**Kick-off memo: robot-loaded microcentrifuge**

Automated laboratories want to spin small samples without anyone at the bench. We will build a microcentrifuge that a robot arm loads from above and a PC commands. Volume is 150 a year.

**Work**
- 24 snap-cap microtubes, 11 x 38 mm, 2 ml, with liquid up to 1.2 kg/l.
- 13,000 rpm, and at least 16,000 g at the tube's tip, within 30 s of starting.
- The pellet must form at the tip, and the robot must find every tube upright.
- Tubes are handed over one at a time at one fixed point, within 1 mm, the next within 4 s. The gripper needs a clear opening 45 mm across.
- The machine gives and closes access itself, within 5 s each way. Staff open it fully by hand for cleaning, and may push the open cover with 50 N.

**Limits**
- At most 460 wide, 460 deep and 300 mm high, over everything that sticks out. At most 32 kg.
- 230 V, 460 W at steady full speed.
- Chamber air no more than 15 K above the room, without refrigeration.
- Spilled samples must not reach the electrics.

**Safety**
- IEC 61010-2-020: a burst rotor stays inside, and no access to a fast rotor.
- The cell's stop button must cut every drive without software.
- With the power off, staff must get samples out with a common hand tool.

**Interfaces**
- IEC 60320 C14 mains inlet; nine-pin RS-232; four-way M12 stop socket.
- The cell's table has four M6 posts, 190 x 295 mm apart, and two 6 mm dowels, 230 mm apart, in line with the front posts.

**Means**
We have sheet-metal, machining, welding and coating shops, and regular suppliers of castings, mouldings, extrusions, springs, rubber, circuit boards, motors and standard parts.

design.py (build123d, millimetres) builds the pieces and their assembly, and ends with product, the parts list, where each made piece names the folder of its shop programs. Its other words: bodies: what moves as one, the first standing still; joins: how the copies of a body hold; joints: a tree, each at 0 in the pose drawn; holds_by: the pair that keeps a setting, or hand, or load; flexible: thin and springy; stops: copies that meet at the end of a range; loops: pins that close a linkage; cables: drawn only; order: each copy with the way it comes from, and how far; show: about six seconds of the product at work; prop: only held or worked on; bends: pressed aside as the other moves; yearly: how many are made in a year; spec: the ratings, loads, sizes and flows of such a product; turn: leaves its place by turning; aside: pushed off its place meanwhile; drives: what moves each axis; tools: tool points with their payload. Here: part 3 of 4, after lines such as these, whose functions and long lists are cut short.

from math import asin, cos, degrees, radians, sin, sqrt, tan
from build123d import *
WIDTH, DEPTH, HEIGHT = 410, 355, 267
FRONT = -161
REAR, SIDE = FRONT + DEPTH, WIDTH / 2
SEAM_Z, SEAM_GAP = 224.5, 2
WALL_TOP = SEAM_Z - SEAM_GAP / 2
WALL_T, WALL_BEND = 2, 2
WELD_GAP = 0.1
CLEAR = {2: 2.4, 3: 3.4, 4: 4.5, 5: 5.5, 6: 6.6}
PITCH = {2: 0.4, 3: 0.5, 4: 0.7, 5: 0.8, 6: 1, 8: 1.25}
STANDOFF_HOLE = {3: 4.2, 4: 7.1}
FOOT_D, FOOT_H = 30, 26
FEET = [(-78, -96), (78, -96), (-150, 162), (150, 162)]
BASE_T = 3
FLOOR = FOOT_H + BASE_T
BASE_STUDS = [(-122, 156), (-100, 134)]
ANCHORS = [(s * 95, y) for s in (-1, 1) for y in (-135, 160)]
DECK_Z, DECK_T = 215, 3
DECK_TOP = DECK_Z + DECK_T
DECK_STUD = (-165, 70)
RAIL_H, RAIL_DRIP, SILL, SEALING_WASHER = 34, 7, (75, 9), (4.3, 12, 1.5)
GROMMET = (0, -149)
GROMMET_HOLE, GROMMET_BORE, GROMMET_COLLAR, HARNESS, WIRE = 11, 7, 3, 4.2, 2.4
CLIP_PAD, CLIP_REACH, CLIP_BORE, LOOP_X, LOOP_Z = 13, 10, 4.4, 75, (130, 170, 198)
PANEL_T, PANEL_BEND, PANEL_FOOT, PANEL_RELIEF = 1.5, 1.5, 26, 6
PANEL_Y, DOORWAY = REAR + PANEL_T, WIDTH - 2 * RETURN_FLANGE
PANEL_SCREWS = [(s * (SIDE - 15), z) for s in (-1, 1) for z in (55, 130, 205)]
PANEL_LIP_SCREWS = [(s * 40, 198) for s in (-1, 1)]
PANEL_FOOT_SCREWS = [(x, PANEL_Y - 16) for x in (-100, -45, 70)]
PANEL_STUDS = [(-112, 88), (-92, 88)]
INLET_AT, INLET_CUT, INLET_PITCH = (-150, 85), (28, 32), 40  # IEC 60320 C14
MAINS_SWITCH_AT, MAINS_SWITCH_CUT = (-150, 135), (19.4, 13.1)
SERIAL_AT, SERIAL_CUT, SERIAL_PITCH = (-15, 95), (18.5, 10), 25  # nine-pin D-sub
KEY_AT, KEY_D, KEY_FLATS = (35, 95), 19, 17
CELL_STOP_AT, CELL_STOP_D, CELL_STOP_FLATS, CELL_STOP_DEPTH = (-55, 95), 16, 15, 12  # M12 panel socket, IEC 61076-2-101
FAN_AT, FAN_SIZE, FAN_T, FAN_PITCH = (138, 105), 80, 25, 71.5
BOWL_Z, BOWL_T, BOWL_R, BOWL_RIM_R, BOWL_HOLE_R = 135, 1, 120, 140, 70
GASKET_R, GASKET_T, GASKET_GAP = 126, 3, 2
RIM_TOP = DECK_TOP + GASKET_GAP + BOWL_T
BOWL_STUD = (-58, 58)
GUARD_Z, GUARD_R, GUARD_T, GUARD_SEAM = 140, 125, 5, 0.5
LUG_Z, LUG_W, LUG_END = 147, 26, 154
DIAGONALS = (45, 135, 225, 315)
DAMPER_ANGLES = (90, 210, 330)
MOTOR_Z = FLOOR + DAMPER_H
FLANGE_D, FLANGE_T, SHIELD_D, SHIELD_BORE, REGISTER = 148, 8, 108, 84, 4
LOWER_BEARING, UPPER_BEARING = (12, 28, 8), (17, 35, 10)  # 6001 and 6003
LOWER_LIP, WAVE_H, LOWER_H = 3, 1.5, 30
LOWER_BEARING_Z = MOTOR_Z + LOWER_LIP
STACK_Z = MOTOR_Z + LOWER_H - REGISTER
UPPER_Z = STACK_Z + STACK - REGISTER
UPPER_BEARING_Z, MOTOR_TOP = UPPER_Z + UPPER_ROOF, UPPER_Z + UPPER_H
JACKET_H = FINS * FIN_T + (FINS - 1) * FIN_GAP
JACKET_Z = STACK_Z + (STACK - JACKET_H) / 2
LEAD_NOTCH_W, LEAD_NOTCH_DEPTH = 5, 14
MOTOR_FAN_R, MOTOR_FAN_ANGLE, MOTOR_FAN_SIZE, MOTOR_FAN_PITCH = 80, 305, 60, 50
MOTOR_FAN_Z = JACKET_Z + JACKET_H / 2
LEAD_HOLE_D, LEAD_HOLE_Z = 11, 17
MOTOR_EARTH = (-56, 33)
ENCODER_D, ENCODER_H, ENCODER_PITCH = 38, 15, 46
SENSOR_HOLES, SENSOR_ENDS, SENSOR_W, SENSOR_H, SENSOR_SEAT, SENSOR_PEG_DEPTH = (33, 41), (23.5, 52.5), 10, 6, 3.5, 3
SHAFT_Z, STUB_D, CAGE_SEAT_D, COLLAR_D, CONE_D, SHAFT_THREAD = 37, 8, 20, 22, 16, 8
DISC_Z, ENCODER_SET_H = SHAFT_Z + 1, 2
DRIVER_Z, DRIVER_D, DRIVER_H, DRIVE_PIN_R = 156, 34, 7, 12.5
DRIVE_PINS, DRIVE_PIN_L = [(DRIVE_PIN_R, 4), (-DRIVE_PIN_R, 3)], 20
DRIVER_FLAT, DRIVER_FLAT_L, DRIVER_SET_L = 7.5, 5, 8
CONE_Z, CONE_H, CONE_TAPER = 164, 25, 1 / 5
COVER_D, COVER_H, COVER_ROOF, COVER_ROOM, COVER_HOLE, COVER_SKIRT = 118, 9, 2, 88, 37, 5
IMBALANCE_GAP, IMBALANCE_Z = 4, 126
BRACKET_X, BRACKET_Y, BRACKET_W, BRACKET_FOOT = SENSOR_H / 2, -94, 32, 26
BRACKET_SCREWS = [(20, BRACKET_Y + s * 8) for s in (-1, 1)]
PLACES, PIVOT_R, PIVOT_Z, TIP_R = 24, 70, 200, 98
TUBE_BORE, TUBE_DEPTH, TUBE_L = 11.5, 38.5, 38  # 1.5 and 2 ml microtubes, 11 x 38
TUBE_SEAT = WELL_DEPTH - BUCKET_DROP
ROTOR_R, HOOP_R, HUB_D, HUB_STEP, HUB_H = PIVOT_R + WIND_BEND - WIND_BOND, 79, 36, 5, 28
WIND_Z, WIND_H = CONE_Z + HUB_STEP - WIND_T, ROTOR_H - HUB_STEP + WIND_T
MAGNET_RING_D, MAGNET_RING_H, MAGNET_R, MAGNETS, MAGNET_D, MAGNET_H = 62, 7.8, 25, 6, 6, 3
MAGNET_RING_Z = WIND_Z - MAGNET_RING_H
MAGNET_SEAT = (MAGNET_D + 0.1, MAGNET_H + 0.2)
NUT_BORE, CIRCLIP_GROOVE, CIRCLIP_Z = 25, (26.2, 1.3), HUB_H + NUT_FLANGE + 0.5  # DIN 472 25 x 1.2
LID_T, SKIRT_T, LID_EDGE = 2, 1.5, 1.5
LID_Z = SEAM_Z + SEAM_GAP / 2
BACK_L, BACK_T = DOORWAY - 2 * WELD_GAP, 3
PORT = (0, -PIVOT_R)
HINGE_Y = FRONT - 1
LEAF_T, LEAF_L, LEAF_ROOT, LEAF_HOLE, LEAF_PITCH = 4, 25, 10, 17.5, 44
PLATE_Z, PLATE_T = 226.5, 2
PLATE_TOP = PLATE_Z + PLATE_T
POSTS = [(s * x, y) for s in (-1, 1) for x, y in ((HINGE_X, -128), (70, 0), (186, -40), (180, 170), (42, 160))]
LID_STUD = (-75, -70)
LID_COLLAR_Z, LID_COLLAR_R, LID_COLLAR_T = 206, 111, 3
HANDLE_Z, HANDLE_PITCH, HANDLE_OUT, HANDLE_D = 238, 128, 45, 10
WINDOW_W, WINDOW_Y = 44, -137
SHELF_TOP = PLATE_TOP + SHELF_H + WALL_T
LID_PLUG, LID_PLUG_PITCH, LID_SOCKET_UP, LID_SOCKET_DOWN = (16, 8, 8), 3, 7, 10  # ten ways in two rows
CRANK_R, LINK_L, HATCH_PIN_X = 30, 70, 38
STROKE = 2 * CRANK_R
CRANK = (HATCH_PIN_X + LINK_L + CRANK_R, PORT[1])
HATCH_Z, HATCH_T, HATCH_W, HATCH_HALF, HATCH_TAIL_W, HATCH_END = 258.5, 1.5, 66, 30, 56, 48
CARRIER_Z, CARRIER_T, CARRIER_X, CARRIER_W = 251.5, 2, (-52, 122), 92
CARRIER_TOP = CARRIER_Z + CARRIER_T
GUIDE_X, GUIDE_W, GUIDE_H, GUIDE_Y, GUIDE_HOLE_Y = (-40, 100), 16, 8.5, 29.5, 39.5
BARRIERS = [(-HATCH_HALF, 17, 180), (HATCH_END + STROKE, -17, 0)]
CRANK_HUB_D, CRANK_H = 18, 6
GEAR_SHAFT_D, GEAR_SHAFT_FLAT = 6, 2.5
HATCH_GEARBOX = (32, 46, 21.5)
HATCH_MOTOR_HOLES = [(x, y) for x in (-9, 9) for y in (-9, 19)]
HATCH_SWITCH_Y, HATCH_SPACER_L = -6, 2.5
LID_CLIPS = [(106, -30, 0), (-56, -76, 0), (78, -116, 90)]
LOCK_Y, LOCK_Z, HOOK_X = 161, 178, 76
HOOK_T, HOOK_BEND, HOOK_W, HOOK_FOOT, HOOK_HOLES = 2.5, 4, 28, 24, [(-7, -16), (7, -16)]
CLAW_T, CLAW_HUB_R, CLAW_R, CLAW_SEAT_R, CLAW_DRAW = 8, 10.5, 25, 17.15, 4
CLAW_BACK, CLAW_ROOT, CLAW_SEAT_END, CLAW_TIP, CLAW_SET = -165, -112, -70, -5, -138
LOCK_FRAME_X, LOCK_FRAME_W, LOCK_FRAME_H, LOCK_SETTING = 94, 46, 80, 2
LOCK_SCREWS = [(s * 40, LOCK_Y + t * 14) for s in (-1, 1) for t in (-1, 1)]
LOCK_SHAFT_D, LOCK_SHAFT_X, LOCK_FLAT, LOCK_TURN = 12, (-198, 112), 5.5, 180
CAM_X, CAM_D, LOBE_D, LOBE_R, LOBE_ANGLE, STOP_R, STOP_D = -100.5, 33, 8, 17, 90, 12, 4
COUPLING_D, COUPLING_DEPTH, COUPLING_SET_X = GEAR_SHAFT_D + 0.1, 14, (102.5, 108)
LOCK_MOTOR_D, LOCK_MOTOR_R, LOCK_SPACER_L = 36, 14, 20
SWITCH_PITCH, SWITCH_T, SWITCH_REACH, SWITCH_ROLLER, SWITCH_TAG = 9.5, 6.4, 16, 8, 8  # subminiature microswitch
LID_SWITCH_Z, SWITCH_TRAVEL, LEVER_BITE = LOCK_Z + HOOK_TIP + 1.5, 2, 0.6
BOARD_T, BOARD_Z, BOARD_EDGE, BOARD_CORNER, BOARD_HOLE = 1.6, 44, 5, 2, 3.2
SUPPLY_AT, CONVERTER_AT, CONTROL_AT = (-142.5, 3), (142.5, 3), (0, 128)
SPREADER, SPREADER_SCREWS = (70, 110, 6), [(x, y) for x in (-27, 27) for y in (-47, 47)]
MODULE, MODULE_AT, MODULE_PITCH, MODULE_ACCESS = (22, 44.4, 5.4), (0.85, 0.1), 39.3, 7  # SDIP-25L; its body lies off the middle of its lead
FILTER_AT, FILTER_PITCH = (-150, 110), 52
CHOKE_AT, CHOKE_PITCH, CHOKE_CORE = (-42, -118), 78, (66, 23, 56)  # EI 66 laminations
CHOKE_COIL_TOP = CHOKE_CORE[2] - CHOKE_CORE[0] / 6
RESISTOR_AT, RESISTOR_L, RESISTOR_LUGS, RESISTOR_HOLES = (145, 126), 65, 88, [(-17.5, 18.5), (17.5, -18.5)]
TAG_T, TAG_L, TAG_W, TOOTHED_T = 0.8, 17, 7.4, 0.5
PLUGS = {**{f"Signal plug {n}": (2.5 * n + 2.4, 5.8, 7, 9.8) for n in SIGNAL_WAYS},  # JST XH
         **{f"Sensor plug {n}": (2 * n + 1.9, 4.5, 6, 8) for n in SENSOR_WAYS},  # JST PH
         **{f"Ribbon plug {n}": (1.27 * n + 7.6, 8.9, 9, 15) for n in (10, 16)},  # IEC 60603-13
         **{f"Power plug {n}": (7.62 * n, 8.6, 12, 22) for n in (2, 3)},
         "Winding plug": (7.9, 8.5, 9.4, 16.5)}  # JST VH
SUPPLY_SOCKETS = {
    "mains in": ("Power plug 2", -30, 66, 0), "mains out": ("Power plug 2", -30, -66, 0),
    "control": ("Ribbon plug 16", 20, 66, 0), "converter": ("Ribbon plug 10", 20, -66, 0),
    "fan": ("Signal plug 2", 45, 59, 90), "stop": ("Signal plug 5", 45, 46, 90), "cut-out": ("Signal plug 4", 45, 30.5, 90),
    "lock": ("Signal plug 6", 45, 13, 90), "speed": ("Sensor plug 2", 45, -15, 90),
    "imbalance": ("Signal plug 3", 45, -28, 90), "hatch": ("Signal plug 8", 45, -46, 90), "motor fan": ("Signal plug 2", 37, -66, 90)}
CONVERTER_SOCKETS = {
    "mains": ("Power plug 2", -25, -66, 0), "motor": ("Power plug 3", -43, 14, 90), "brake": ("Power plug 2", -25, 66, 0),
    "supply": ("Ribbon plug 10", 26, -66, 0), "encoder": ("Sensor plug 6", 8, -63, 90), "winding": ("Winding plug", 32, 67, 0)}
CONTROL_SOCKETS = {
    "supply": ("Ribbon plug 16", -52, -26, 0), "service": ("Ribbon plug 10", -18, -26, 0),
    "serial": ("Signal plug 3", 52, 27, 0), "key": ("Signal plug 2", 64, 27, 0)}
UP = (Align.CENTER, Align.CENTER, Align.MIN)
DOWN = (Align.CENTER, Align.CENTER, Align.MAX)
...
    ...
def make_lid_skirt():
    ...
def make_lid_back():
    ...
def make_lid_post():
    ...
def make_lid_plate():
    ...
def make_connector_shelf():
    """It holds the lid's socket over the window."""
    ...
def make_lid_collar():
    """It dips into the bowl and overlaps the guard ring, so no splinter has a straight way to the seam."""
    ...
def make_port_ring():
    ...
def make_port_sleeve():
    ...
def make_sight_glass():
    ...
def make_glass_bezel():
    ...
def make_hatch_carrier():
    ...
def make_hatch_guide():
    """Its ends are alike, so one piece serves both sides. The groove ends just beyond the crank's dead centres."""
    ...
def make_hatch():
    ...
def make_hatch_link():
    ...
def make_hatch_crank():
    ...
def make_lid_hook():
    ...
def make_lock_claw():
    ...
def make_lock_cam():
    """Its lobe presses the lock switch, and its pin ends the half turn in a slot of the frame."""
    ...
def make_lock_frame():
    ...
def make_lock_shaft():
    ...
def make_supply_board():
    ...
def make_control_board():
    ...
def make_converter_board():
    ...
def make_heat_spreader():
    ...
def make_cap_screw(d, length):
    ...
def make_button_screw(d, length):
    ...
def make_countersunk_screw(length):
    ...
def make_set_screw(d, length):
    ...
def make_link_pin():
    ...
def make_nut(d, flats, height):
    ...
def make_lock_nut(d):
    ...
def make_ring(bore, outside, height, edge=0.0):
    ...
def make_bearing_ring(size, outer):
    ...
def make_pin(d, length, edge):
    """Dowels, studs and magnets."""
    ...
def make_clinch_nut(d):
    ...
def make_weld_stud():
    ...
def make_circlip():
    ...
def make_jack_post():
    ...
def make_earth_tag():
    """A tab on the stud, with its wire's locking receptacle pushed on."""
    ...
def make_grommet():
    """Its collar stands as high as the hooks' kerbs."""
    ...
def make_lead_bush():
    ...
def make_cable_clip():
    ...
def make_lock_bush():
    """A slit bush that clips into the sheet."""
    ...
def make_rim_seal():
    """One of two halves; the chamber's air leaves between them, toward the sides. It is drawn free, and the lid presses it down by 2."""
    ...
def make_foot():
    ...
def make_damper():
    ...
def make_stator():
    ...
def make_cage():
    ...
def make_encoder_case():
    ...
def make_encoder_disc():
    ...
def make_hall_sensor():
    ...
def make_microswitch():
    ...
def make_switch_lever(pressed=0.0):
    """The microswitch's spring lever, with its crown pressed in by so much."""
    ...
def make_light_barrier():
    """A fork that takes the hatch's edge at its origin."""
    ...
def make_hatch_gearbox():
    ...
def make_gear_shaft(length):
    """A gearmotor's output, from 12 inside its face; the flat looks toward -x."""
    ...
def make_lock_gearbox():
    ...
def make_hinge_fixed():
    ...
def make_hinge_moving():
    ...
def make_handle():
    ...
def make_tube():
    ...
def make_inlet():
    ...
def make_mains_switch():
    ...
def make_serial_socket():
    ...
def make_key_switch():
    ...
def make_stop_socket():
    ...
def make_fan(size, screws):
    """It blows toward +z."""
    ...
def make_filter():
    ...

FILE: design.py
def make_filter_terminals():
    with BuildPart() as terminals:
        with BuildSketch(top(26)):
            RectangleRounded(40, 34, 2)
        extrude(amount=2)
        with Locations((0, 0, 28)), GridLocations(26, 26, 2, 2):
            Box(6.3, 0.8, 8, align=UP)
    return terminals.part

def make_choke_coil():
    length, stack, _ = CHOKE_CORE
    with BuildPart() as coil:
        with BuildSketch(top(CHOKE_COIL_TOP)):
            RectangleRounded(length * 2 / 3, stack + length / 3 + 4, 6)
            Rectangle(length / 3, stack, mode=Mode.SUBTRACT)
        extrude(amount=-length / 2)
    return coil.part


def make_choke():
    with BuildPart() as choke:
        Box(CHOKE_PITCH + 10, CHOKE_CORE[1], 1, align=UP)
        Box(*CHOKE_CORE, align=UP)
        add(make_choke_coil(), mode=Mode.SUBTRACT)
        holes([(s * CHOKE_PITCH / 2, 0) for s in (-1, 1)], CLEAR[4])
    return choke.part


def make_brake_resistor():
    half = [(23.5, 0), (23.5, 3), (11, 3), *[p for z in (6, 11, 16) for p in ((11, z), (13.5, z), (13.5, z + 2.5), (11, z + 2.5))], (11, 24, 3)]
    with BuildPart() as resistor:
        extrude(outline(half + [(-p[0], *p[1:]) for p in half[::-1]], Plane.YZ), RESISTOR_L / 2, both=True)
        with Locations(Plane.YZ), Locations((0, 12)):
            Cylinder(2, RESISTOR_LUGS)
        with Locations((0, 0, 24)):  # thermal fuse
            Cylinder(7, 6, align=UP)
        holes(RESISTOR_HOLES, CLEAR[4])
    return resistor.part


def make_power_module():
    w, length, h = MODULE
    rise = BOARD_Z - FLOOR - SPREADER[2]
    with BuildPart() as module:
        with Locations(MODULE_AT):
            Box(w, length, h, align=UP)
        for s in (-1, 1):  # the two rows of leads
            extrude(outline([(s * 10, 3), (s * 12.9, 3), (s * 12.9, rise), (s * 12.4, rise), (s * 12.4, 3.5), (s * 10, 3.5)], Plane.XZ), 21, both=True)
        holes(MODULE_SCREWS, CLEAR[3])
    return module.part


def make_plug(name):
    """A keyed socket with its plug; the lead leaves at the top."""
    length, width, high, plug = PLUGS[name]
    with BuildPart() as pair:
        Box(length, width, high, align=UP)
        Box(length - 1.6, width - 1.6, plug, align=UP)
        with Locations((0, width / 2 - 0.8, high)):
            Box(3, 1.6, 1.5, align=UP)
    return pair.part


def make_lid_socket():
    """It snaps into its shelf, mouth down; the plug's latch catches in the window in its side."""
    length, width, _ = LID_PLUG
    with BuildPart() as port:
        Box(length + 4, width + 2, LID_SOCKET_UP, align=UP)
        Box(length, width, LID_SOCKET_DOWN, align=DOWN)
        for s in (-1, 1):
            extrude(outline([(s * length / 2, -WALL_T - 0.1), (s * (length / 2 + 0.9), -WALL_T - 0.1), (s * length / 2, -7)], Plane.XZ), 2, both=True)
        with Locations((0, 0, -LID_SOCKET_DOWN)):
            Box(length - 1.8, width - 1.8, 6.2, align=UP, mode=Mode.SUBTRACT)
        with Locations((0, width / 2, 2 - LID_SOCKET_DOWN)):
            Box(4.4, 2, 3.2, align=UP, mode=Mode.SUBTRACT)
    return port.part


def make_lid_plug():
    length, width, high = LID_PLUG
    side = width / 2 - 1
    with BuildPart() as plug:
        Box(length, width, high, align=DOWN)
        Box(length - 2, 2 * side, 6, align=UP)
        extrude(outline([(side, 2.1), (side + 0.7, 2.1), (side, 5)], Plane.YZ), 2, both=True)  # the latch, and its thumb pad
        with Locations((0, width / 2, -high)):
            Box(6, 3, high / 2, align=UP)
    return plug.part


# ---------------------------------------------------------------- places


def on(points, z, turn=Location()):
    return [Pos(x, y, z) * turn for x, y in points]


def on_panel(points, y=PANEL_Y, way=1):
    """Places at (x, z) on the rear, with their z pointing out (1) or in (-1)."""
    return [facing((x, y, z), (0, way, 0), (-way, 0, 0)).location for x, z in points]


def placed(piece, places):
    return [place * piece for place in places]


ARMS = [Rot(0, 0, angle) * Pos(PIVOT_R, 0, PIVOT_Z) for angle in BUCKET_ANGLES]
LOCK_AXIS = Pos(0, LOCK_Y, LOCK_Z) * Plane.YZ.location
LOCK_MOTOR = facing((LOCK_FRAME_X + LOCK_SPACER_L, LOCK_Y, LOCK_Z), (-1, 0, 0), (0, 0, -1)).location
MOTOR_FAN = facing((*polar(MOTOR_FAN_R, MOTOR_FAN_ANGLE), MOTOR_FAN_Z), (*polar(-1, MOTOR_FAN_ANGLE), 0), (0, 0, 1)).location
HATCH_OPEN = shifted(PORT, [(STROKE, 0)])[0]
HATCH_TOP = HATCH_Z + HATCH_T
HATCH_PIN, CRANK_PIN = (HATCH_PIN_X + STROKE, PORT[1]), (CRANK[0] + CRANK_R, PORT[1])
BOARD_TOP = BOARD_Z + BOARD_T
MODULE_Z = FLOOR + SPREADER[2]
BOARDS = {"Supply board": (SUPPLY_AT, SUPPLY_SOCKETS), "Converter board": (CONVERTER_AT, CONVERTER_SOCKETS), "Control board": (CONTROL_AT, CONTROL_SOCKETS)}
SOCKETS = {kind: [(board, Pos(at[0] + x, at[1] + y, BOARD_TOP) * Rot(0, 0, angle))
                  for board, (at, sockets) in BOARDS.items() for name, x, y, angle in sockets.values() if name == kind] for kind in PLUGS}
EARTH_NUT, BOWL_NUT = (4, 7, 3.2), Pos(*BOWL_STUD, BOWL_Z - 1) * FLIP
# Earth points: the face under the tags, and the angle of each tag. Base (two), deck, lid, rear panel (two), bowl and motor.
EARTHS = [(Pos(*BASE_STUDS[0], FLOOR), (200, 290)), (Pos(*BASE_STUDS[1], FLOOR), (-60, 60)), (Pos(*DECK_STUD, DECK_Z) * FLIP, (90, -90)),
          (Pos(*LID_STUD, PLATE_TOP), (-90,)), *zip(on_panel(PANEL_STUDS, REAR, -1), ((90,), (-90,))),
          (BOWL_NUT * Pos(0, 0, EARTH_NUT[2]), (-110,)), (Pos(*MOTOR_EARTH, MOTOR_Z + FLANGE_T), (90,))]
TAGS = [at * Pos(0, 0, k * TAG_T) * Rot(0, 0, angle) for at, angles in EARTHS for k, angle in enumerate(angles)]
ON_TAGS = [at * Pos(0, 0, len(angles) * TAG_T) for at, angles in EARTHS]
ON_WASHERS = [at * Pos(0, 0, TOOTHED_T) for at in ON_TAGS]
STUDS = [at * Pos(0, 0, -t) for (at, _), t in zip(EARTHS, (BASE_T, BASE_T, DECK_T, PLATE_T, PANEL_T, PANEL_T))]
SWITCHES = [LID_SWITCH.location, LOCK_SWITCH.location, HATCH_SWITCH.location]
SWITCH_FACES = [LID_SWITCH.location, LOCK_SWITCH.location * FLIP]
CAM = LOCK_AXIS * Pos(0, 0, CAM_X - CLAW_T / 2) * Rot(0, 0, LOBE_ANGLE)
CLIPS = [*[facing((s * LOOP_X, FRONT + WALL_T, LOOP_Z[1]), (0, 1, 0), (1, 0, 0)).location for s in (-1, 1)], *[Pos(x, y, PLATE_TOP) * Rot(0, 0, a) for x, y, a in LID_CLIPS]]

if __name__ == "__main__":
    assembly = Compound(children=[
        # Base
        Pos(0, 0, FOOT_H) * make_base_plate(),  # Base plate-1
        *placed(make_clinch_nut(6), on(FEET, FLOOR)),  # Foot nut
        *placed(make_clinch_nut(6), on(ANCHORS, FLOOR)),  # Anchor nut
        *placed(make_foot(), on(FEET, 0)),  # Foot
        *placed(make_ring(3, STANDOFF_HOLE[3], BOARD_Z - FOOT_H), on(BOARD_SCREWS, FOOT_H)),  # Board standoff
        *placed(make_pin(4, 12, 0.2), STUDS),  # Earth stud
        *placed(make_earth_tag(), TAGS),  # Earth tag
        *placed(make_ring(4.3, 8, TOOTHED_T), ON_TAGS),  # Earth washer
        *placed(make_nut(*EARTH_NUT), ON_WASHERS[:-1]),  # Earth nut
        ON_WASHERS[-1] * make_button_screw(4, 8),  # Earth screw-1
        *placed(make_clinch_nut(4), on(BASE_NUTS, FOOT_H, FLIP)),  # Base nut
        # Boards and mains parts
        Pos(*CONVERTER_AT, FLOOR) * make_heat_spreader(),  # Heat spreader-1
        *placed(make_button_screw(4, 8), on(shifted(CONVERTER_AT, SPREADER_SCREWS), FOOT_H, FLIP)),  # Spreader screw
        Pos(*CONVERTER_AT, MODULE_Z) * make_power_module(),  # Power module-1
        *placed(make_button_screw(3, 10), on(shifted(CONVERTER_AT, MODULE_SCREWS), MODULE_Z + MODULE[2])),  # Module screw
        Pos(*CONVERTER_AT, BOARD_Z) * make_converter_board(),  # Converter board-1
        Pos(*SUPPLY_AT, BOARD_Z) * make_supply_board(),  # Supply board-1
        Pos(*CONTROL_AT, BOARD_Z) * make_control_board(),  # Control board-1
        *placed(make_button_screw(3, 6), on(BOARD_SCREWS, BOARD_TOP)),  # Board screw
        *placed(make_plug("Signal plug 2"), [at for _, at in SOCKETS["Signal plug 2"]]),  # Signal plug 2
        *placed(make_plug("Signal plug 3"), [at for _, at in SOCKETS["Signal plug 3"]]),  # Signal plug 3
        *placed(make_plug("Signal plug 4"), [at for _, at in SOCKETS["Signal plug 4"]]),  # Signal plug 4
        *placed(make_plug("Signal plug 5"), [at for _, at in SOCKETS["Signal plug 5"]]),  # Signal plug 5
        *placed(make_plug("Signal plug 6"), [at for _, at in SOCKETS["Signal plug 6"]]),  # Signal plug 6
        *placed(make_plug("Signal plug 8"), [at for _, at in SOCKETS["Signal plug 8"]]),  # Signal plug 8
        *placed(make_plug("Sensor plug 2"), [at for _, at in SOCKETS["Sensor plug 2"]]),  # Sensor plug 2
        *placed(make_plug("Sensor plug 6"), [at for _, at in SOCKETS["Sensor plug 6"]]),  # Sensor plug 6
        *placed(make_plug("Ribbon plug 10"), [at for _, at in SOCKETS["Ribbon plug 10"]]),  # Ribbon plug 10
        *placed(make_plug("Ribbon plug 16"), [at for _, at in SOCKETS["Ribbon plug 16"]]),  # Ribbon plug 16
        *placed(make_plug("Power plug 2"), [at for _, at in SOCKETS["Power plug 2"]]),  # Power plug 2
        *placed(make_plug("Power plug 3"), [at for _, at in SOCKETS["Power plug 3"]]),  # Power plug 3
        *placed(make_plug("Winding plug"), [at for _, at in SOCKETS["Winding plug"]]),  # Winding plug
        Pos(*FILTER_AT, FLOOR) * make_filter(),  # Mains filter-1
        Pos(*FILTER_AT, FLOOR) * make_filter_terminals(),  # Filter terminals-1
        Pos(*CHOKE_AT, FLOOR) * make_choke(),  # Mains choke-1
        Pos(*CHOKE_AT, FLOOR) * make_choke_coil(),  # Choke coil-1
        *placed(make_button_screw(4, 6), on(UNIT_SCREWS, FLOOR + 1)),  # Unit screw
        Pos(*RESISTOR_AT, FLOOR) * make_brake_resistor(),  # Brake resistor-1
        *placed(make_button_screw(4, 8), on(RESISTOR_SCREWS, FLOOR + 3)),  # Resistor screw
        # Motor
        *placed(make_damper(), [Pos(*at, FLOOR) * Rot(0, 0, a) for at, a in zip(DAMPERS, DAMPER_ANGLES)]),  # Damper
        *placed(make_button_screw(6, 10), on(DAMPERS, FOOT_H, FLIP)),  # Damper screw
        *placed(make_ring(6.4, 12, 1.6), on(DAMPERS, MOTOR_Z + FLANGE_T)),  # Damper washer
        *placed(make_lock_nut(6), on(DAMPERS, MOTOR_Z + FLANGE_T + 1.6)),  # Damper nut
        Pos(0, 0, MOTOR_Z) * make_lower_shield(),  # Lower shield-1
        Pos(SHIELD_D / 2, 0, MOTOR_Z + LEAD_HOLE_Z) * Plane.YZ.location * make_lead_bush(),  # Lead bush-1
        Pos(0, 0, STACK_Z) * make_stator(),  # Stator-1
        Pos(0, 0, JACKET_Z) * make_motor_jacket(),  # Motor jacket-1
        Pos(0, 0, UPPER_Z) * make_upper_shield(),  # Upper shield-1
        *placed(make_cap_screw(4, 80), on(TIES, MOTOR_Z, FLIP)),  # Tie screw
        Pos(0, 0, SHAFT_Z) * make_motor_shaft(),  # Motor shaft-1
        Pos(0, 0, STACK_Z) * make_cage(),  # Cage-1
        Pos(0, 0, LOWER_BEARING_Z) * make_bearing_ring(LOWER_BEARING, outer=False),  # Lower inner ring-1
        Pos(0, 0, LOWER_BEARING_Z) * make_bearing_ring(LOWER_BEARING, outer=True),  # Lower outer ring-1
        Pos(0, 0, UPPER_BEARING_Z) * make_bearing_ring(UPPER_BEARING, outer=False),  # Upper inner ring-1
        Pos(0, 0, UPPER_BEARING_Z) * make_bearing_ring(UPPER_BEARING, outer=True),  # Upper outer ring-1
        Pos(0, 0, UPPER_BEARING_Z + UPPER_BEARING[2]) * make_ring(28, 34.4, WAVE_H),  # Wave spring-1
        Pos(0, 0, MOTOR_Z) * make_encoder_case(),  # Encoder case-1
        Pos(0, 0, DISC_Z) * make_encoder_disc(),  # Encoder disc-1
        facing((0, -STUB_D / 2 - 4, DISC_Z + ENCODER_SET_H), (0, -1, 0)).location * make_set_screw(3, 4),  # Disc screw-1
        *placed(make_cap_screw(3, 10), on(ENCODER_SCREWS, MOTOR_Z - 3, FLIP)),  # Encoder screw
        Pos(0, 0, MOTOR_TOP) * make_hall_sensor(),  # Speed sensor-1
        Pos(*SENSOR_SCREWS[0], MOTOR_TOP + SENSOR_SEAT) * make_button_screw(3, 10),  # Sensor screw-1
        Pos(0, 0, DRIVER_Z) * make_driver(),  # Driver-1
        Pos(DRIVE_PINS[0][0], 0, DRIVER_Z) * make_pin(DRIVE_PINS[0][1], DRIVE_PIN_L, 0.4),  # Thick drive pin-1
        Pos(DRIVE_PINS[1][0], 0, DRIVER_Z) * make_pin(DRIVE_PINS[1][1], DRIVE_PIN_L, 0.3),  # Thin drive pin-1
        *placed(make_set_screw(4, DRIVER_SET_L), [facing((*polar(DRIVER_FLAT + DRIVER_SET_L, a), DRIVER_Z + DRIVER_H / 2), (*polar(1, a), 0)).location for a in DRIVER_SETS]),  # Driver screw
        Pos(0, MAGNET_SEAT[1] - SHIELD_D / 2, IMBALANCE_Z) * Plane.XZ.location * make_pin(MAGNET_D, MAGNET_H, 0.2),  # Imbalance magnet-1
        Pos(0, BRACKET_Y, FLOOR) * make_sensor_bracket(),  # Sensor bracket-1
        *placed(make_button_screw(4, 8), on(BRACKET_SCREWS, FLOOR + WALL_T)),  # Bracket screw
        IMBALANCE_SENSOR.location * make_hall_sensor(),  # Imbalance sensor-1
        IMBALANCE_SENSOR.location * Pos(*SENSOR_SCREWS[0], -WALL_T) * FLIP * make_clinch_nut(3),  # Imbalance nut-1
        IMBALANCE_SENSOR.location * Pos(*SENSOR_SCREWS[0], SENSOR_SEAT) * make_button_screw(3, 8),  # Imbalance screw-1
        FAN_STAND * make_fan_stand(),  # Fan stand-1
        *placed(make_clinch_nut(4), [*on(FAN_STAND_SCREWS, FLOOR + WALL_T), *[MOTOR_FAN * Pos(*p, -FAN_T - WALL_T) * FLIP for p in MOTOR_FAN_HOLES]]),  # Stand nut
        *placed(make_button_screw(4, 8), on(FAN_STAND_SCREWS, FOOT_H, FLIP)),  # Stand screw
        MOTOR_FAN * make_fan(MOTOR_FAN_SIZE, MOTOR_FAN_HOLES),  # Motor fan-1
        *placed(make_button_screw(4, 30), [MOTOR_FAN * Pos(*p) for p in MOTOR_FAN_HOLES]),  # Motor fan screw
        # Guard ring
        *placed(make_pillar(), on(PILLARS, FLOOR)),  # Pillar
        *placed(make_button_screw(6, 12), on(PILLARS, FOOT_H, FLIP)),  # Pillar screw
        Pos(0, 0, GUARD_Z) * make_guard_ring(),  # Guard ring-1
        *placed(make_guard_lug(), [Pos(0, 0, LUG_Z) * Rot(0, 0, a) for a in DIAGONALS]),  # Guard lug
        *placed(make_cap_screw(6, 16), on(PILLARS, LUG_Z + GUARD_T)),  # Guard screw
        # Rear panel
        Pos(0, PANEL_Y, FLOOR) * make_rear_panel(),  # Rear panel-1
        *placed(make_clinch_nut(3), on_panel(INLET_SCREWS, REAR, -1)),  # Inlet nut
        *placed(make_inlet(), on_panel([INLET_AT])),  # Mains inlet
        *placed(make_button_screw(3, 8), on_panel(INLET_SCREWS, PANEL_Y + 3)),  # Inlet screw
        *placed(make_mains_switch(), on_panel([MAINS_SWITCH_AT])),  # Mains switch
        *placed(make_serial_socket(), on_panel([SERIAL_AT], REAR)),  # Serial socket
        *placed(make_jack_post(), on_panel(SERIAL_SCREWS)),  # Jack post
        *placed(make_key_switch(), on_panel([KEY_AT])),  # Key switch
        *placed(make_nut(KEY_D, 22, 4.5), on_panel([KEY_AT], REAR, -1)),  # Key switch nut
        *placed(make_stop_socket(), on_panel([CELL_STOP_AT])),  # Stop socket
        *placed(make_nut(CELL_STOP_D, 19, 3), on_panel([CELL_STOP_AT], REAR, -1)),  # Stop socket nut
        *placed(make_fan(FAN_SIZE, FAN_HOLES), on_panel([FAN_AT], REAR)),  # Fan
        *placed(make_button_screw(4, 35), on_panel(shifted(FAN_AT, FAN_HOLES))),  # Fan screw
        *placed(make_lock_nut(4), on_panel(shifted(FAN_AT, FAN_HOLES), REAR - FAN_T, -1)),  # Fan nut
        *placed(make_clinch_nut(4), on(PANEL_FOOT_SCREWS, FLOOR + PANEL_T)),  # Panel foot nut
        *placed(make_button_screw(4, 8), on(PANEL_FOOT_SCREWS, FOOT_H, FLIP)),  # Panel foot screw
        # Housing
        Pos(0, 0, FOOT_H) * make_housing(),  # Housing-1
        Pos(0, 0, DECK_Z) * make_deck(),  # Deck-1
        Pos(0, REAR, WALL_TOP) * make_deck_rail(),  # Deck rail-1
        *placed(make_hinge_sill(), on([(x, FRONT + WALL_T + WELD_GAP) for x in HINGES], DECK_Z - WALL_T)),  # Hinge sill
        *placed(make_housing_tab(), [Pos(0, 0, FLOOR) * at for at in TAB_PLACES]),  # Housing tab
        *placed(make_clinch_nut(4), on(TAB_SCREWS, FLOOR + WALL_T)),  # Tab nut
        *placed(make_button_screw(4, 8), on(TAB_SCREWS, FOOT_H, FLIP)),  # Tab screw
        *placed(make_ring(3, STANDOFF_HOLE[3], DECK_T + GASKET_GAP), on(RIM_SCREWS, DECK_Z)),  # Rim nut
        *placed(make_clinch_nut(4), on(HINGE_SCREWS, DECK_Z, FLIP)),  # Hinge nut
        *placed(make_clinch_nut(4), on_panel(PANEL_SCREWS, REAR - WALL_T, -1)),  # Panel nut
        *placed(make_clinch_nut(4), on_panel(PANEL_LIP_SCREWS, REAR - WALL_T, -1)),  # Lip nut
        *placed(make_button_screw(4, 8), on_panel(PANEL_SCREWS + PANEL_LIP_SCREWS)),  # Panel screw
        Pos(*GROMMET, DECK_Z) * make_grommet(),  # Grommet-1
        *placed(make_hook_kerb(), on(HOOKS, DECK_TOP)),  # Hook kerb
        *placed(make_cable_clip(), CLIPS),  # Cable clip
        # Lid lock
        Pos(0, LOCK_Y, DECK_Z) * make_lock_frame(),  # Lock frame-1
        *placed(make_clinch_nut(4), on(LOCK_SCREWS, DECK_Z - WALL_T, FLIP)),  # Lock nut
        *placed(make_ring(*SEALING_WASHER), on(LOCK_SCREWS, DECK_TOP)),  # Sealing washer
        *placed(make_button_screw(4, 10), on(LOCK_SCREWS, DECK_TOP + SEALING_WASHER[2])),  # Lock screw
        *placed(make_lock_bush(), [LOCK_AXIS * Pos(0, 0, -CHEEK_X), LOCK_AXIS * Pos(0, 0, CHEEK_X) * FLIP]),  # Lock bush
        LOCK_AXIS * make_lock_shaft(),  # Lock shaft-1
        *placed(make_lock_claw(), [LOCK_AXIS * Pos(0, 0, x - CLAW_T / 2) for x, _ in HOOKS]),  # Lock claw
        *placed(make_set_screw(4, 10), [LOCK_AXIS * facing((*polar(LOCK_FLAT + 10, CLAW_SET), x), (*polar(1, CLAW_SET), 0)).location for x in LOCK_FLATS]),  # Lock set screw
        CAM * make_lock_cam(),  # Lock cam-1
        CAM * Pos(-STOP_R, 0) * make_pin(STOP_D, 12, 0.4),  # Stop pin-1
        LOCK_MOTOR * make_lock_gearbox(),  # Lock gearmotor-1
        LOCK_MOTOR * make_gear_shaft(14),  # Lock motor shaft-1
        *placed(make_ring(3.2, 6, LOCK_SPACER_L), [LOCK_MOTOR * Pos(*p) for p in LOCK_MOTOR_HOLES]),  # Lock spacer
        *placed(make_cap_screw(3, 28), [LOCK_MOTOR * Pos(*p, LOCK_SPACER_L + WALL_T) for p in LOCK_MOTOR_HOLES]),  # Lock motor screw
        *placed(make_set_screw(3, 4), on([(x, LOCK_Y) for x in COUPLING_SET_X], LOCK_Z + GEAR_SHAFT_FLAT + 4)),  # Coupling screw
        *placed(make_microswitch(), SWITCHES),  # Microswitch
        LID_SWITCH.location * make_switch_lever(SWITCH_TRAVEL - LEVER_BITE),  # Lid switch lever-1
        LOCK_SWITCH.location * make_switch_lever(),  # Lock switch lever-1
        *placed(make_cap_screw(2, 10), [at * Pos(*p, SWITCH_T / 2) for at in SWITCH_FACES for p in SWITCH_HOLES]),  # Switch screw
        # Chamber
        Pos(0, 0, BOWL_Z) * make_bowl(),  # Bowl-1
        Pos(*BOWL_STUD, BOWL_Z) * FLIP * make_weld_stud(),  # Bowl stud-1
        BOWL_NUT * make_nut(*EARTH_NUT),  # Stud nut-1
        Pos(0, 0, DECK_TOP) * make_bowl_gasket(),  # Bowl gasket-1
        *placed(make_button_screw(3, 6), on(RIM_SCREWS, RIM_TOP)),  # Rim screw
        *placed(make_rim_seal(), [Pos(0, 0, RIM_TOP) * Rot(0, 0, a) for a in (0, 180)]),  # Rim seal
        Pos(0, 0, BOWL_Z) * make_motor_sleeve(),  # Motor sleeve-1
        Pos(0, 0, MOTOR_TOP) * make_motor_cover(),  # Motor cover-1
        *placed(make_countersunk_screw(16), on(COVER_SCREWS, MOTOR_TOP + COVER_H)),  # Cover screw
        # Rotor
        Pos(0, 0, CONE_Z) * make_rotor(),  # Rotor-1
        Pos(0, 0, WIND_Z) * make_windshield(),  # Windshield-1
        Pos(0, 0, MAGNET_RING_Z) * make_magnet_ring(),  # Magnet ring-1
        *placed(make_pin(MAGNET_D, MAGNET_H, 0.2), on(MAGNET_SEATS, MAGNET_RING_Z + MAGNET_SEAT[1] - MAGNET_H)),  # Magnet
        *placed(make_cap_screw(3, 12), on(RING_SCREWS, MAGNET_RING_Z + MAGNET_SEAT[1], FLIP)),  # Ring screw
        Pos(0, 0, CONE_Z + HUB_H) * make_rotor_nut(),  # Rotor nut-1
        Pos(0, 0, CONE_Z + CIRCLIP_Z + 0.05) * make_circlip(),  # Circlip-1
        *placed(make_bucket(), ARMS),  # Bucket
        *placed(make_tube(), [at * Pos(0, 0, TUBE_SEAT + TUBE_L) for at in ARMS]),  # Tube
        # Lid
        Pos(0, 0, HEIGHT - LID_T) * make_lid_top(),  # Lid top-1
        Pos(0, 0, LID_Z) * make_lid_skirt(),  # Lid skirt-1
        Pos(0, REAR, LID_Z) * make_lid_back(),  # Lid back-1

        *placed(make_lid_post(), on(POSTS, PLATE_TOP)),  # Lid post
        Pos(*PORT, HEIGHT) * make_port_ring(),  # Port ring-1
        *placed(make_sight_glass(), [Pos(0, 0, HEIGHT), Pos(0, 0, PLATE_Z) * FLIP]),  # Sight glass
        Pos(0, 0, HEIGHT) * make_glass_bezel(),  # Glass bezel-1
        *placed(make_handle(), on_panel([(0, HANDLE_Z)], REAR)),  # Handle
        *placed(make_cap_screw(5, 12), on_panel([(s * HANDLE_PITCH / 2, HANDLE_Z) for s in (-1, 1)], REAR - BACK_T, -1)),  # Handle screw
        Pos(0, 0, PLATE_Z) * make_lid_plate(),  # Lid plate-1
        Pos(0, 0, LID_COLLAR_Z) * make_lid_collar(),  # Lid collar-1
        *placed(make_button_screw(4, 8), on(POSTS, PLATE_Z, FLIP)),  # Post screw
        *placed(make_lid_hook(), on(HOOKS, PLATE_Z)),  # Lid hook
        *placed(make_clinch_nut(4), on(HOOK_SCREWS, PLATE_TOP)),  # Hook nut
        *placed(make_button_screw(4, 8), on(HOOK_SCREWS, PLATE_Z - HOOK_T, FLIP)),  # Hook screw
        *placed(make_hinge_fixed(), [Pos(x, HINGE_Y, SEAM_Z) for x in HINGES]),  # Hinge body
        *placed(make_hinge_moving(), [Pos(x, HINGE_Y, SEAM_Z) for x in HINGES]),  # Hinge leaf
        *placed(make_countersunk_screw(10), on(HINGE_SCREWS, DECK_TOP + LEAF_T)),  # Hinge screw
        *placed(make_cap_screw(4, 6), on(HINGE_SCREWS, PLATE_TOP)),  # Leaf screw
        Pos(GROMMET[0], WINDOW_Y, PLATE_TOP) * make_connector_shelf(),  # Connector shelf-1
        Pos(*GROMMET, SHELF_TOP) * make_lid_socket(),  # Lid connector-1
        Pos(*GROMMET, SHELF_TOP - LID_SOCKET_DOWN) * make_lid_plug(),  # Lid plug-1
        # Hatch
        *placed(make_ring(4, STANDOFF_HOLE[4], CARRIER_Z - PLATE_Z), on(shifted(PORT, GUIDE_SCREWS), PLATE_Z)),  # Carrier standoff
        Pos(*PORT, PLATE_Z) * make_port_sleeve(),  # Port sleeve-1
        Pos(*PORT, CARRIER_Z) * make_hatch_carrier(),  # Hatch carrier-1
        *placed(make_hatch_guide(), [Pos(sum(GUIDE_X) / 2, PORT[1], CARRIER_TOP) * Rot(0, 0, a) * Pos(0, GUIDE_Y) for a in (180, 0)]),  # Hatch guide
        *placed(make_button_screw(4, 20), on(shifted(PORT, GUIDE_SCREWS), CARRIER_TOP + GUIDE_H)),  # Guide screw
        Pos(*HATCH_OPEN, HATCH_Z) * make_hatch(),  # Hatch-1
        Pos(*HATCH_PIN, HATCH_Z) * FLIP * make_nut(3, 5.5, 2.4),  # Hatch nut-1
        *placed(make_light_barrier(), [Pos(*PORT, CARRIER_TOP) * at for at in BARRIER_PLACES]),  # Light barrier
        *placed(make_button_screw(3, 6), on(shifted(PORT, BARRIER_SCREWS), CARRIER_TOP + 2.5)),  # Barrier screw
        *placed(make_clinch_nut(3), on(shifted(PORT, BARRIER_SCREWS), CARRIER_Z, FLIP)),  # Barrier nut
        HATCH_SWITCH.location * make_switch_lever(),  # Hatch switch lever-1
        *placed(make_ring(2.2, 4, HATCH_SPACER_L), on(HATCH_SWITCH_SCREWS, CARRIER_TOP)),  # Hatch switch spacer
        *placed(make_cap_screw(2, 12), on(HATCH_SWITCH_SCREWS, CARRIER_TOP + HATCH_SPACER_L + SWITCH_T)),  # Hatch switch screw
        Pos(*CRANK, PLATE_TOP) * make_hatch_gearbox(),  # Hatch gearmotor-1
        Pos(*CRANK, PLATE_TOP + HATCH_GEARBOX[2]) * make_gear_shaft(9.5),  # Hatch motor shaft-1
        *placed(make_button_screw(3, 8), on(shifted(CRANK, HATCH_MOTOR_HOLES), PLATE_Z, FLIP)),  # Hatch motor screw
        Pos(*CRANK, HATCH_TOP - CRANK_H) * make_hatch_crank(),  # Hatch crank-1
        facing((CRANK[0] - GEAR_SHAFT_FLAT - 6, CRANK[1], HATCH_TOP - CRANK_H / 2), (-1, 0, 0)).location * make_set_screw(3, 6),  # Crank screw-1
        Pos(HATCH_PIN[0] + LINK_L / 2, PORT[1], HATCH_TOP + 0.25) * make_hatch_link(),  # Hatch link-1
        *placed(make_link_pin(), on([HATCH_PIN, CRANK_PIN], HATCH_TOP)),  # Link pin
    ])

# ---------------------------------------------------------------- product

WHITE, BLACK = "#eceef2 paint", "black plastic"
ABOVE, BELOW, BEHIND, AHEAD, LEFT, RIGHT = [0, 0, 1], [0, 0, -1], [0, 1, 0], [0, -1, 0], [-1, 0, 0], [1, 0, 0]


def made(name, material, finish, **more):
    return {name: {"folder": name.lower().replace(" ", "_"), "material": material, "finish": finish, **more}}


def unit(name, finish, material, grams, *threads):
    return {"bought": name, "finish": finish, "material": material, "grams": grams, **({"threads": list(threads)} if threads else {})}


def thread(d, at, z0, z1, male=False, pitch=None):
    return {"male": male, "d": d, "pitch": pitch or PITCH[d], "from": [*at, z0], "to": [*at, z1]}


def each(name, pattern, first=1):
    """The copies of a piece: one for each place of a pattern, or so many."""
    return [f"{name}-{first + k}" for k in range(pattern if isinstance(pattern, int) else len(pattern))]


def put(copies, way=None, travel=30):
    return {"put": [copies] if isinstance(copies, str) else copies, **({"from": way, "travel": travel} if way else {})}


def group(name, steps, way, travel):
    return [{"group": name, "steps": steps}, put(f"@{name}", way, travel)]


def joined(copies, to, how):
    return [[copy, to, how] for copy in copies]


def pivot(angle):
    return {"at": [*polar(PIVOT_R, angle), PIVOT_Z], "axis": [*polar(1, angle - 90), 0]}


def plugs_on(board):
    return [f"{kind}-{k + 1}" for kind, sockets in SOCKETS.items() for k, (owner, _) in enumerate(sockets) if owner == board]


def earthed(k, way):
    """The tags, washer and nut of one earth point."""
    tags = each("Earth tag", EARTHS[k - 1][1], 1 + sum(len(angles) for _, angles in EARTHS[:k - 1]))
    return [put(copy, way, 15) for copy in (*tags, f"Earth washer-{k}", f"Earth nut-{k}" if k < len(EARTHS) else "Earth screw-1")]


# Screws in the motor, its mounts, the rotor, the hatch's linkage and the lock take medium threadlocker. The bearings are shielded and greased, with C3 clearance.
# The armature with its driver, and the rotor with its windshield, are each balanced to G 2.5. The buckets are a set, matched to 0.02 g.
# Rotor and buckets are run once at 120 % of their speed, and retired after 50,000 runs, which the control board counts.
STANDARD = {
    "CLINCH M3": ["Inlet nut", "Imbalance nut", "Barrier nut"], "CLINCH M6": ["Foot nut", "Anchor nut"],
    "CLINCH M4": ["Base nut", "Panel nut", "Panel foot nut", "Tab nut", "Lip nut", "Hinge nut", "Lock nut", "Hook nut", "Stand nut"],
    "STANDOFF M3x5": ["Rim nut"], "STANDOFF M3x18": ["Board standoff"], "STANDOFF M4x25": ["Carrier standoff"], "STUD M4x12": ["Earth stud"],
    "ISO4032 M3": ["Hatch nut"], "ISO4032 M4": ["Earth nut", "Stud nut"], "ISO10511 M4": ["Fan nut"], "ISO7040 M6": ["Damper nut"], "ISO7089 M6": ["Damper washer"],
    "ISO7380 M3x6": ["Board screw", "Rim screw", "Barrier screw"], "ISO7380 M3x8": ["Inlet screw", "Hatch motor screw", "Imbalance screw"],
    "ISO7380 M3x10": ["Module screw", "Sensor screw"], "ISO7380 M4x6": ["Unit screw"],
    "ISO7380 M4x8": ["Earth screw", "Spreader screw", "Resistor screw", "Bracket screw", "Tab screw", "Panel screw", "Panel foot screw", "Stand screw", "Post screw", "Hook screw"],
    "ISO7380 M4x10": ["Lock screw"], "ISO7380 M4x20": ["Guide screw"], "ISO7380 M4x30": ["Motor fan screw"],
    "ISO7380 M4x35": ["Fan screw"], "ISO7380 M6x10": ["Damper screw"], "ISO7380 M6x12": ["Pillar screw"],
    "ISO4762 M2x10": ["Switch screw"], "ISO4762 M2x12": ["Hatch switch screw"], "ISO4762 M3x10": ["Encoder screw"], "ISO4762 M3x12": ["Ring screw"],
    "ISO4762 M3x28": ["Lock motor screw"], "ISO4762 M4x6": ["Leaf screw"],
    "ISO4762 M4x80": ["Tie screw"], "ISO4762 M5x12": ["Handle screw"], "ISO4762 M6x16": ["Guard screw"], "ISO10642 M4x10": ["Hinge screw"], "ISO10642 M4x16": ["Cover screw"],
    "ISO4026 M3x4": ["Coupling screw", "Disc screw"], "ISO4026 M3x6": ["Crank screw"], "ISO4026 M4x8": ["Driver screw"], "ISO4026 M4x10": ["Lock set screw"],
    "ISO2338 4x20": ["Thick drive pin"], "ISO2338 3x20": ["Thin drive pin"], "ISO2338 4x12": ["Stop pin"], "MAGNET 6x3": ["Magnet", "Imbalance magnet"],
    "BEARING 6001": ["Lower inner ring", "Lower outer ring"], "BEARING 6003": ["Upper inner ring", "Upper outer ring"]}
# The shut lid weighs 11.5 N m on its hinges. Their springs leave 2.4 N m at most before it passes centre, and their friction holds 6.
HINGE_UNIT = "counterbalanced torque hinge 18 x 66, spring 5 N m when shut, friction 3 N m, stop at 100 degrees"
ENCODER_UNIT = "optical kit encoder 5 V, 4096 steps with index, 8 mm bore"
MOTOR_UNIT = "frameless induction motor 90 x 50, three-phase, four-pole, 190 V 300 W, with 135 C thermal cut-out"
HATCH_UNIT = "worm gear motor 12 V 3 W, 8 rpm, 0.4 N m"
LOCK_UNIT = "planetary gear motor 36 mm, 12 V 6 W, 15 rpm, 1.5 N m"
SWITCH_UNIT = "subminiature microswitch with spring lever, 30 V 1 A"
FILTER_UNIT, CHOKE_UNIT = "mains filter 250 V 6 A", "mains choke 20 mH 4 A"
BUCKETS = [f"bucket {k + 1}" for k in range(PLACES)]


def cable(d, colour, *corners, lid_from=None):
    """A cable from corner to corner, with bends of 3.3 diameters; from the corner lid_from on it moves with the lid."""
    points = [Vector(p) for p in corners]
    ways = [(b - a).normalized() for a, b in zip(points, points[1:])]
    through = [(0, points[0], ways[0])]
    for k, (p, a, b) in enumerate(zip(points[1:], ways, ways[1:]), 1):
        back = max(3.3 * d * tan(radians(a.get_angle(b)) / 2), 2)
        through += [(k, p - a * back, a), (k, p + b * back, b)]
    through.append((len(ways), points[-1], ways[-1]))
    return {"d": d, "finish": f"{colour} plastic", "through": [
        ["lid" if lid_from is not None and k >= lid_from else "frame", [round(v, 2) for v in p], [round(v, 3) for v in way]] for k, p, way in through]}


def from_plug(board, socket, z, side=0):
    """Up out of a plug to the height z."""
    at, sockets = BOARDS[f"{board} board"]
    kind, x, y, angle = sockets[socket]
    x, y = shifted(at, shifted((x, y), [polar(side, angle)]))[0]
    return [(x, y, BOARD_TOP + PLUGS[kind][3]), (x, y, z)]


def to_plug(board, socket, z, side=0):
    return from_plug(board, socket, z, side)[::-1]


def out_of(place, start, way, run):
    """Straight out of a terminal, which lies at start on a piece in that place."""
    return [tuple((place * Pos(*(Vector(start) + Vector(way) * k))).position) for k in (0, run)]


def from_tag(k, run=11):
    return out_of(TAGS[k - 1], (TAG_L, 0, 2), RIGHT, run)


def switch_leads(switch, run, side, *corners):
    """A microswitch's two wires, side by side to their ways of the lock's plug."""
    return [cable(1.5, "grey", *out_of(switch.location, (s * SWITCH_TAG, -6, 0), AHEAD, run), *[(x + s, y + s, z + s) for x, y, z in corners],
                  *to_plug("Supply", "lock", corners[-1][2] + s, side + 1.25 * s)) for s in (-1, 1)]


def from_rear(at, x, z, depth, run):
    return out_of(on_panel([at])[0], (x, z, -depth), BELOW, run)


def slack_loop(side, aside):
    """Down through a clip on the front wall, and up through the deck's grommet to the lid's plug."""
    x, y = GROMMET[0] + side * aside, GROMMET[1]
    return [(side * LOOP_X, y, LOOP_Z[2]), (side * LOOP_X, y, LOOP_Z[0]), (x, y, LOOP_Z[0]), (x, y, DECK_Z), (x, y, SHELF_TOP - LID_SOCKET_DOWN - LID_PLUG[2])]


def from_lid_socket(column, row, z):
    x, y = shifted(GROMMET, [(column * LID_PLUG_PITCH, row * LID_PLUG_PITCH / 2)])[0]
    return [(x, y, SHELF_TOP + LID_SOCKET_UP), (x, y, z)]


def from_filter(x, y, z):
    return [(FILTER_AT[0] + x, FILTER_AT[1] + y, height) for height in (FLOOR + 36, z)]


def from_choke(x, z):
    return [(CHOKE_AT[0] + x, CHOKE_AT[1] - CHOKE_CORE[1] / 2 - 5, height) for height in (FLOOR + CHOKE_COIL_TOP, z)]


# Rails
#   230 V AC, 2.2 A rms at full speed and 3.4 A at the end of the run-up: C14 inlet with T 4 A fuses, mains switch, 6 A filter, supply board;
#   its relay feeds the 4 A choke and the converter through a 6 A inrush limiter.
#   325 V DC at rest, 280 V and 1.3 A at full speed, on 470 uF: the converter's link; its module drives the three phases (190 V, 3.4 A peak), its chopper the brake resistor (2 A).
#   15 V and 5 V on the converter's live side: its own 5 W module, for the gate drivers and its processor.
#   12 V, 1.8 A: the supply board's module, for the hatch motor (0.4 A limit) or lock motor (1 A limit), two fans (0.3 A), three relays and the speed sensor.
#   5 V, 0.3 A: the supply board's regulator, for the control board, speed monitors, encoder, imbalance sensor and light barriers.
# Signals
#   The encoder goes through optocouplers to the converter, whose processor closes the loops of speed and position; the winding's cut-out
#   goes there too, on mains wires. RS-232 and key switch go to the control board; speed and imbalance sensors, lid, lock and hatch switches and
#   light barriers to the supply board, and on by the 16-way ribbon. The 10-way ribbon carries the converter's RS-485 link and its enable line,
#   and brings back the encoder's A track and the strap in its lead.
# Stop circuit, which no processor can bridge
#   The cell's stop button, at the rear socket, feeds all that follows, and so cuts all three drives.
#   Two speed monitors, one on the Hall sensor and one on the encoder, each close a relay only under 120 rpm (1.3 m/s); neither needs the converter's link.
#   An open or shorted speed lead drops the first relay, an unplugged encoder the second. Their first contacts, in series, feed the hatch and lock motors.
#   The resistor's thermal fuse and the lid, lock and hatch switches lie in series with the mains relay's coil and the converter's enable line.
#   That line holds up the power module's shutdown pin; 5 A in the shunt, or the winding's cut-out, pulls it down.
#   The monitors' second contacts, in series, bridge the hatch switch, so that with the hatch open the rotor can only index.
#   The controller also compares the two speeds in every run, and the link's voltage with the mains relay's state; if they differ it keeps the lid locked and starts no more.
# Leads that pass the grommet or the motor's shield are threaded on the bench, before their crimped contacts click into the plug. Earth wires push on to their tabs.
# The housing's leads are plugged in through the deck's opening before the bowl goes in, and the rest through the doorway, which the rear panel shuts last.
LEAD, POLE, EARTH = 3, 3.81, "#8fb81e"
LEAD_Z, SPEED_LEAD_Z, LID_LEAD_Z = MOTOR_Z + LEAD_HOLE_Z, JACKET_Z + JACKET_H - LEAD_NOTCH_DEPTH + LEAD, PLATE_TOP + CLIP_REACH
CABLES = [
    # Mains
    *[cable(WIRE, colour, *from_rear(INLET_AT, 8 * s, 3, 30, 17), *from_rear(MAINS_SWITCH_AT, 5 * s, -3.5, 17, 30)[::-1]) for s, colour in ((1, "brown"), (-1, "blue"))],
    *[cable(WIRE, colour, *from_rear(MAINS_SWITCH_AT, 5 * s, 3.5, 17, 42), *from_filter(-13 * s, 13, 95)[::-1]) for s, colour in ((1, "brown"), (-1, "blue"))],
    *[cable(WIRE, colour, *from_filter(-13 * s, -13, 86), *to_plug("Supply", "mains in", 86, -POLE * s)) for s, colour in ((1, "brown"), (-1, "blue"))],
    cable(WIRE, "brown", *from_plug("Supply", "mains out", 84, -POLE), (-118, -132, 84), *from_choke(-6, 84)[::-1]),
    cable(WIRE, "brown", *from_choke(6, 84), (112, -132, 84), *to_plug("Converter", "mains", 84, -POLE)),
    cable(WIRE, "blue", *from_plug("Supply", "mains out", 89, POLE), (-116, -126, 89), (118, -126, 89), *to_plug("Converter", "mains", 89, POLE)),
    # Earth: from the inlet to a stud of its own on the rear panel; on to the base, housing, motor, bowl and lid
    cable(WIRE, EARTH, *from_rear(INLET_AT, 0, 10, 30, 10), (-112, 156, 116), *from_tag(8)[::-1]),
    cable(WIRE, EARTH, *from_tag(9), (-149, 146, 60), *from_tag(1, 12)[::-1]),
    cable(WIRE, EARTH, *from_tag(2), (-112, 130, 140), (-165, 104, 175), *from_tag(6, 17)[::-1]),
    cable(WIRE, EARTH, *from_tag(3), (-86, 106, 64), (-70, 78, 64), *from_tag(11)[::-1]),
    cable(WIRE, EARTH, *from_tag(4), (-86, 158, 112), (-66, 100, 112), *from_tag(10)[::-1]),
    cable(WIRE, EARTH, *from_tag(5), (-165, 10, 198), (-165, -75, 198), (-105, -140, 198), *slack_loop(-1, HARNESS / 2), lid_from=9),
    cable(WIRE, EARTH, *from_lid_socket(-1, -1, 262), (-42, -150, 262), (-52, -116, 246), *from_tag(7, 22)[::-1], lid_from=0),
    # Spindle
    cable(5, "black", (SHIELD_BORE / 2 - 2, -1.4, LEAD_Z), (71, -1.4, LEAD_Z), (71, -1.4, 104), *to_plug("Converter", "motor", 104)),
    *[cable(WIRE, "white", (SHIELD_BORE / 2 - 2, 2.3, LEAD_Z + 1.3 * s), (66, 2.3, LEAD_Z + 1.3 * s), (88, 44, 90 + 2 * s), *to_plug("Converter", "winding", 90 + 2 * s, 2 * s))
      for s in (-1, 1)],
    *[cable(WIRE, "red", *from_plug("Converter", "brake", 80, POLE * s), (RESISTOR_AT[0] + 29 * s, 114, 80),
            *out_of(Pos(*RESISTOR_AT, FLOOR), (s * (RESISTOR_LUGS / 2 - 2), 0, 14), ABOVE, 80 - FLOOR - 14)[::-1]) for s in (-1, 1)],
    cable(3.5, "grey", (0, ENCODER_D / 2 + 5, MOTOR_Z - ENCODER_H / 2), (0, 37, MOTOR_Z - ENCODER_H / 2), (40, 46, 38), (84, 22, 38), (84, -28, 38), (84, -28, 110),
          *to_plug("Converter", "encoder", 110)),
    cable(LEAD, "grey", (*SENSOR_LEAD, MOTOR_TOP), (*SENSOR_LEAD, SPEED_LEAD_Z), (-80, 0, SPEED_LEAD_Z), *to_plug("Supply", "speed", SPEED_LEAD_Z)),
    cable(LEAD, "grey", *out_of(IMBALANCE_SENSOR.location, (-SENSOR_ENDS[1], 0, SENSOR_H / 2), LEFT, 12), (0, -99, 94), *to_plug("Supply", "imbalance", 94)),
    # Lock, fans and the resistor's fuse
    cable(LEAD, "black", *out_of(MOTOR_FAN, (8, -MOTOR_FAN_SIZE / 2, -20), AHEAD, 8), (14, -122, 108), (-70, -122, 108), *to_plug("Supply", "motor fan", 108)),
    cable(LEAD, "black", *from_plug("Supply", "fan", 80), (-60, 96, 80), (76, 140, 100), (76, 178, 100), (FAN_AT[0] - FAN_SIZE / 2, 178, 100)),
    cable(LEAD, "white", *from_plug("Supply", "cut-out", 86), (-58, 86, 86), (80, 120, 90), (*RESISTOR_AT, 90), (*RESISTOR_AT, FLOOR + 30)),
    cable(LEAD, "black", *from_plug("Supply", "lock", 92, -5), (-56, 76, 92), (80, 126, 98), (175, 126, 98), (175, 126, LOCK_Z), (175, LOCK_Y - 14, LOCK_Z)),
    *switch_leads(LOCK_SWITCH, 40, 5, (-78, 100, 98)),
    *switch_leads(LID_SWITCH, 14, 0, (-88, 124, 104), (-72, 100, 104)),
    # Ribbons and rear sockets
    cable(1, "grey", *from_plug("Supply", "control", 72), (-84, 80, 72), *to_plug("Control", "supply", 72)),
    cable(1, "grey", *from_plug("Supply", "converter", 95), (-80, -86, 95), (-20, -116, 95), (110, -120, 95), *to_plug("Converter", "supply", 95)),
    cable(LEAD, "grey", *from_rear(SERIAL_AT, 0, 0, PANEL_T + 12, 26), *to_plug("Control", "serial", 76)),
    cable(LEAD, "grey", *from_rear(KEY_AT, 0, 0, 28, 18), *to_plug("Control", "key", 86)),
    cable(LEAD, "red", *from_rear(CELL_STOP_AT, 0, 0, CELL_STOP_DEPTH, 30), (-55, 120, 76), (-76, 66, 76), *to_plug("Supply", "stop", 76)),
    # Hatch harness, with its slack loop under the deck, and the leads in the lid
    cable(HARNESS, "black", *from_plug("Supply", "hatch", 101), (-60, -112, 101), (105, -149, 101), (105, -149, LOOP_Z[2]), *slack_loop(1, WIRE / 2), lid_from=9),
    *[cable(1.5, colour, *from_lid_socket(k, 1, 258), (k * LID_PLUG_PITCH, -128, 258),
            *[(x, y, LID_LEAD_Z + rise) for x, y in ((k * LID_PLUG_PITCH, -128), (k * LID_PLUG_PITCH, -108), (106, -77), (106, 9), (142, 9), (142, -7))], lid_from=0)
      for k, (colour, rise) in enumerate((("red", -0.8), ("black", 0.8)))],
    cable(2, "grey", *from_lid_socket(-2, -1, 259), (-26, -150, 259), *[(x, y, LID_LEAD_Z) for x, y in ((-44, -130), (-56, -96), (-56, -53))], (-56, -53, 259), (-40, -53, 259), lid_from=0),
    *[cable(1.5, "grey", *out_of(HATCH_SWITCH.location, (s * SWITCH_TAG, -6, 0), AHEAD, 9 - s), (s - 59, s - 112, 257), *from_lid_socket(k, 1, 257)[::-1], lid_from=0)
      for s, k in ((-1, -2), (1, -1))],
    cable(2, "grey", *from_lid_socket(2, -1, 259), (26, -150, 259), *[(x, y, LID_LEAD_Z) for x, y in ((30, -128), (48, -116), (112, -116))],
          (130, -108, 250), (130, -87, 259), (118, -87, 259), lid_from=0),
]

BODIES = {
    "frame": ["Base plate-1"],
    "spindle": ["Motor shaft-1", "Cage-1", "Lower inner ring-1", "Upper inner ring-1", "Encoder disc-1", "Disc screw-1", "Driver-1", "Thick drive pin-1", "Thin drive pin-1",
                *each("Driver screw", DRIVER_SETS), "Rotor-1", "Windshield-1", "Magnet ring-1", *each("Magnet", MAGNETS), *each("Ring screw", RING_SCREWS), "Rotor nut-1", "Circlip-1"],
    **{name: [f"Bucket-{k + 1}", f"Tube-{k + 1}"] for k, name in enumerate(BUCKETS)},
    "lid": ["Lid top-1", "Lid skirt-1", "Lid back-1", *each("Lid post", POSTS), "Port ring-1", *each("Sight glass", 2), "Handle-1", *each("Handle screw", 2),
            "Glass bezel-1", "Lid plate-1", "Lid collar-1", *each("Post screw", POSTS), *each("Lid hook", HOOKS), *each("Hook nut", HOOK_SCREWS), *each("Hook screw", HOOK_SCREWS),
            *each("Hinge leaf", HINGES), *each("Leaf screw", HINGE_SCREWS), "Connector shelf-1", "Lid connector-1", "Lid plug-1", *each("Cable clip", LID_CLIPS, 3),
            *each("Carrier standoff", GUIDE_SCREWS), "Port sleeve-1", "Hatch carrier-1", *each("Hatch guide", 2), *each("Guide screw", GUIDE_SCREWS),
            *each("Light barrier", BARRIERS), *each("Barrier screw", BARRIERS), *each("Barrier nut", BARRIERS),
            "Microswitch-3", "Hatch switch lever-1", *each("Hatch switch spacer", SWITCH_HOLES), *each("Hatch switch screw", SWITCH_HOLES),
            "Hatch gearmotor-1", *each("Hatch motor screw", HATCH_MOTOR_HOLES), "Earth stud-4", "Earth tag-7", "Earth washer-4", "Earth nut-4"],
    "crank": ["Hatch motor shaft-1", "Hatch crank-1", "Crank screw-1", "Link pin-2"],
    "link": ["Hatch link-1"],
    "hatch": ["Hatch-1", "Hatch nut-1", "Link pin-1"],
    "lock": ["Lock shaft-1", *each("Lock claw", HOOKS), "Lock cam-1", "Stop pin-1", *each("Lock set screw", LOCK_FLATS),
             "Lock motor shaft-1", *each("Coupling screw", COUPLING_SET_X)],
}

product = {
    "name": "Robot-loaded microcentrifuge, 24 x 2 ml",
    "yearly": 150,
    "pieces": {
        **made("Base plate", "galvanised steel DX51D", "zinc steel"),
        **made("Housing", "steel DC01", WHITE),
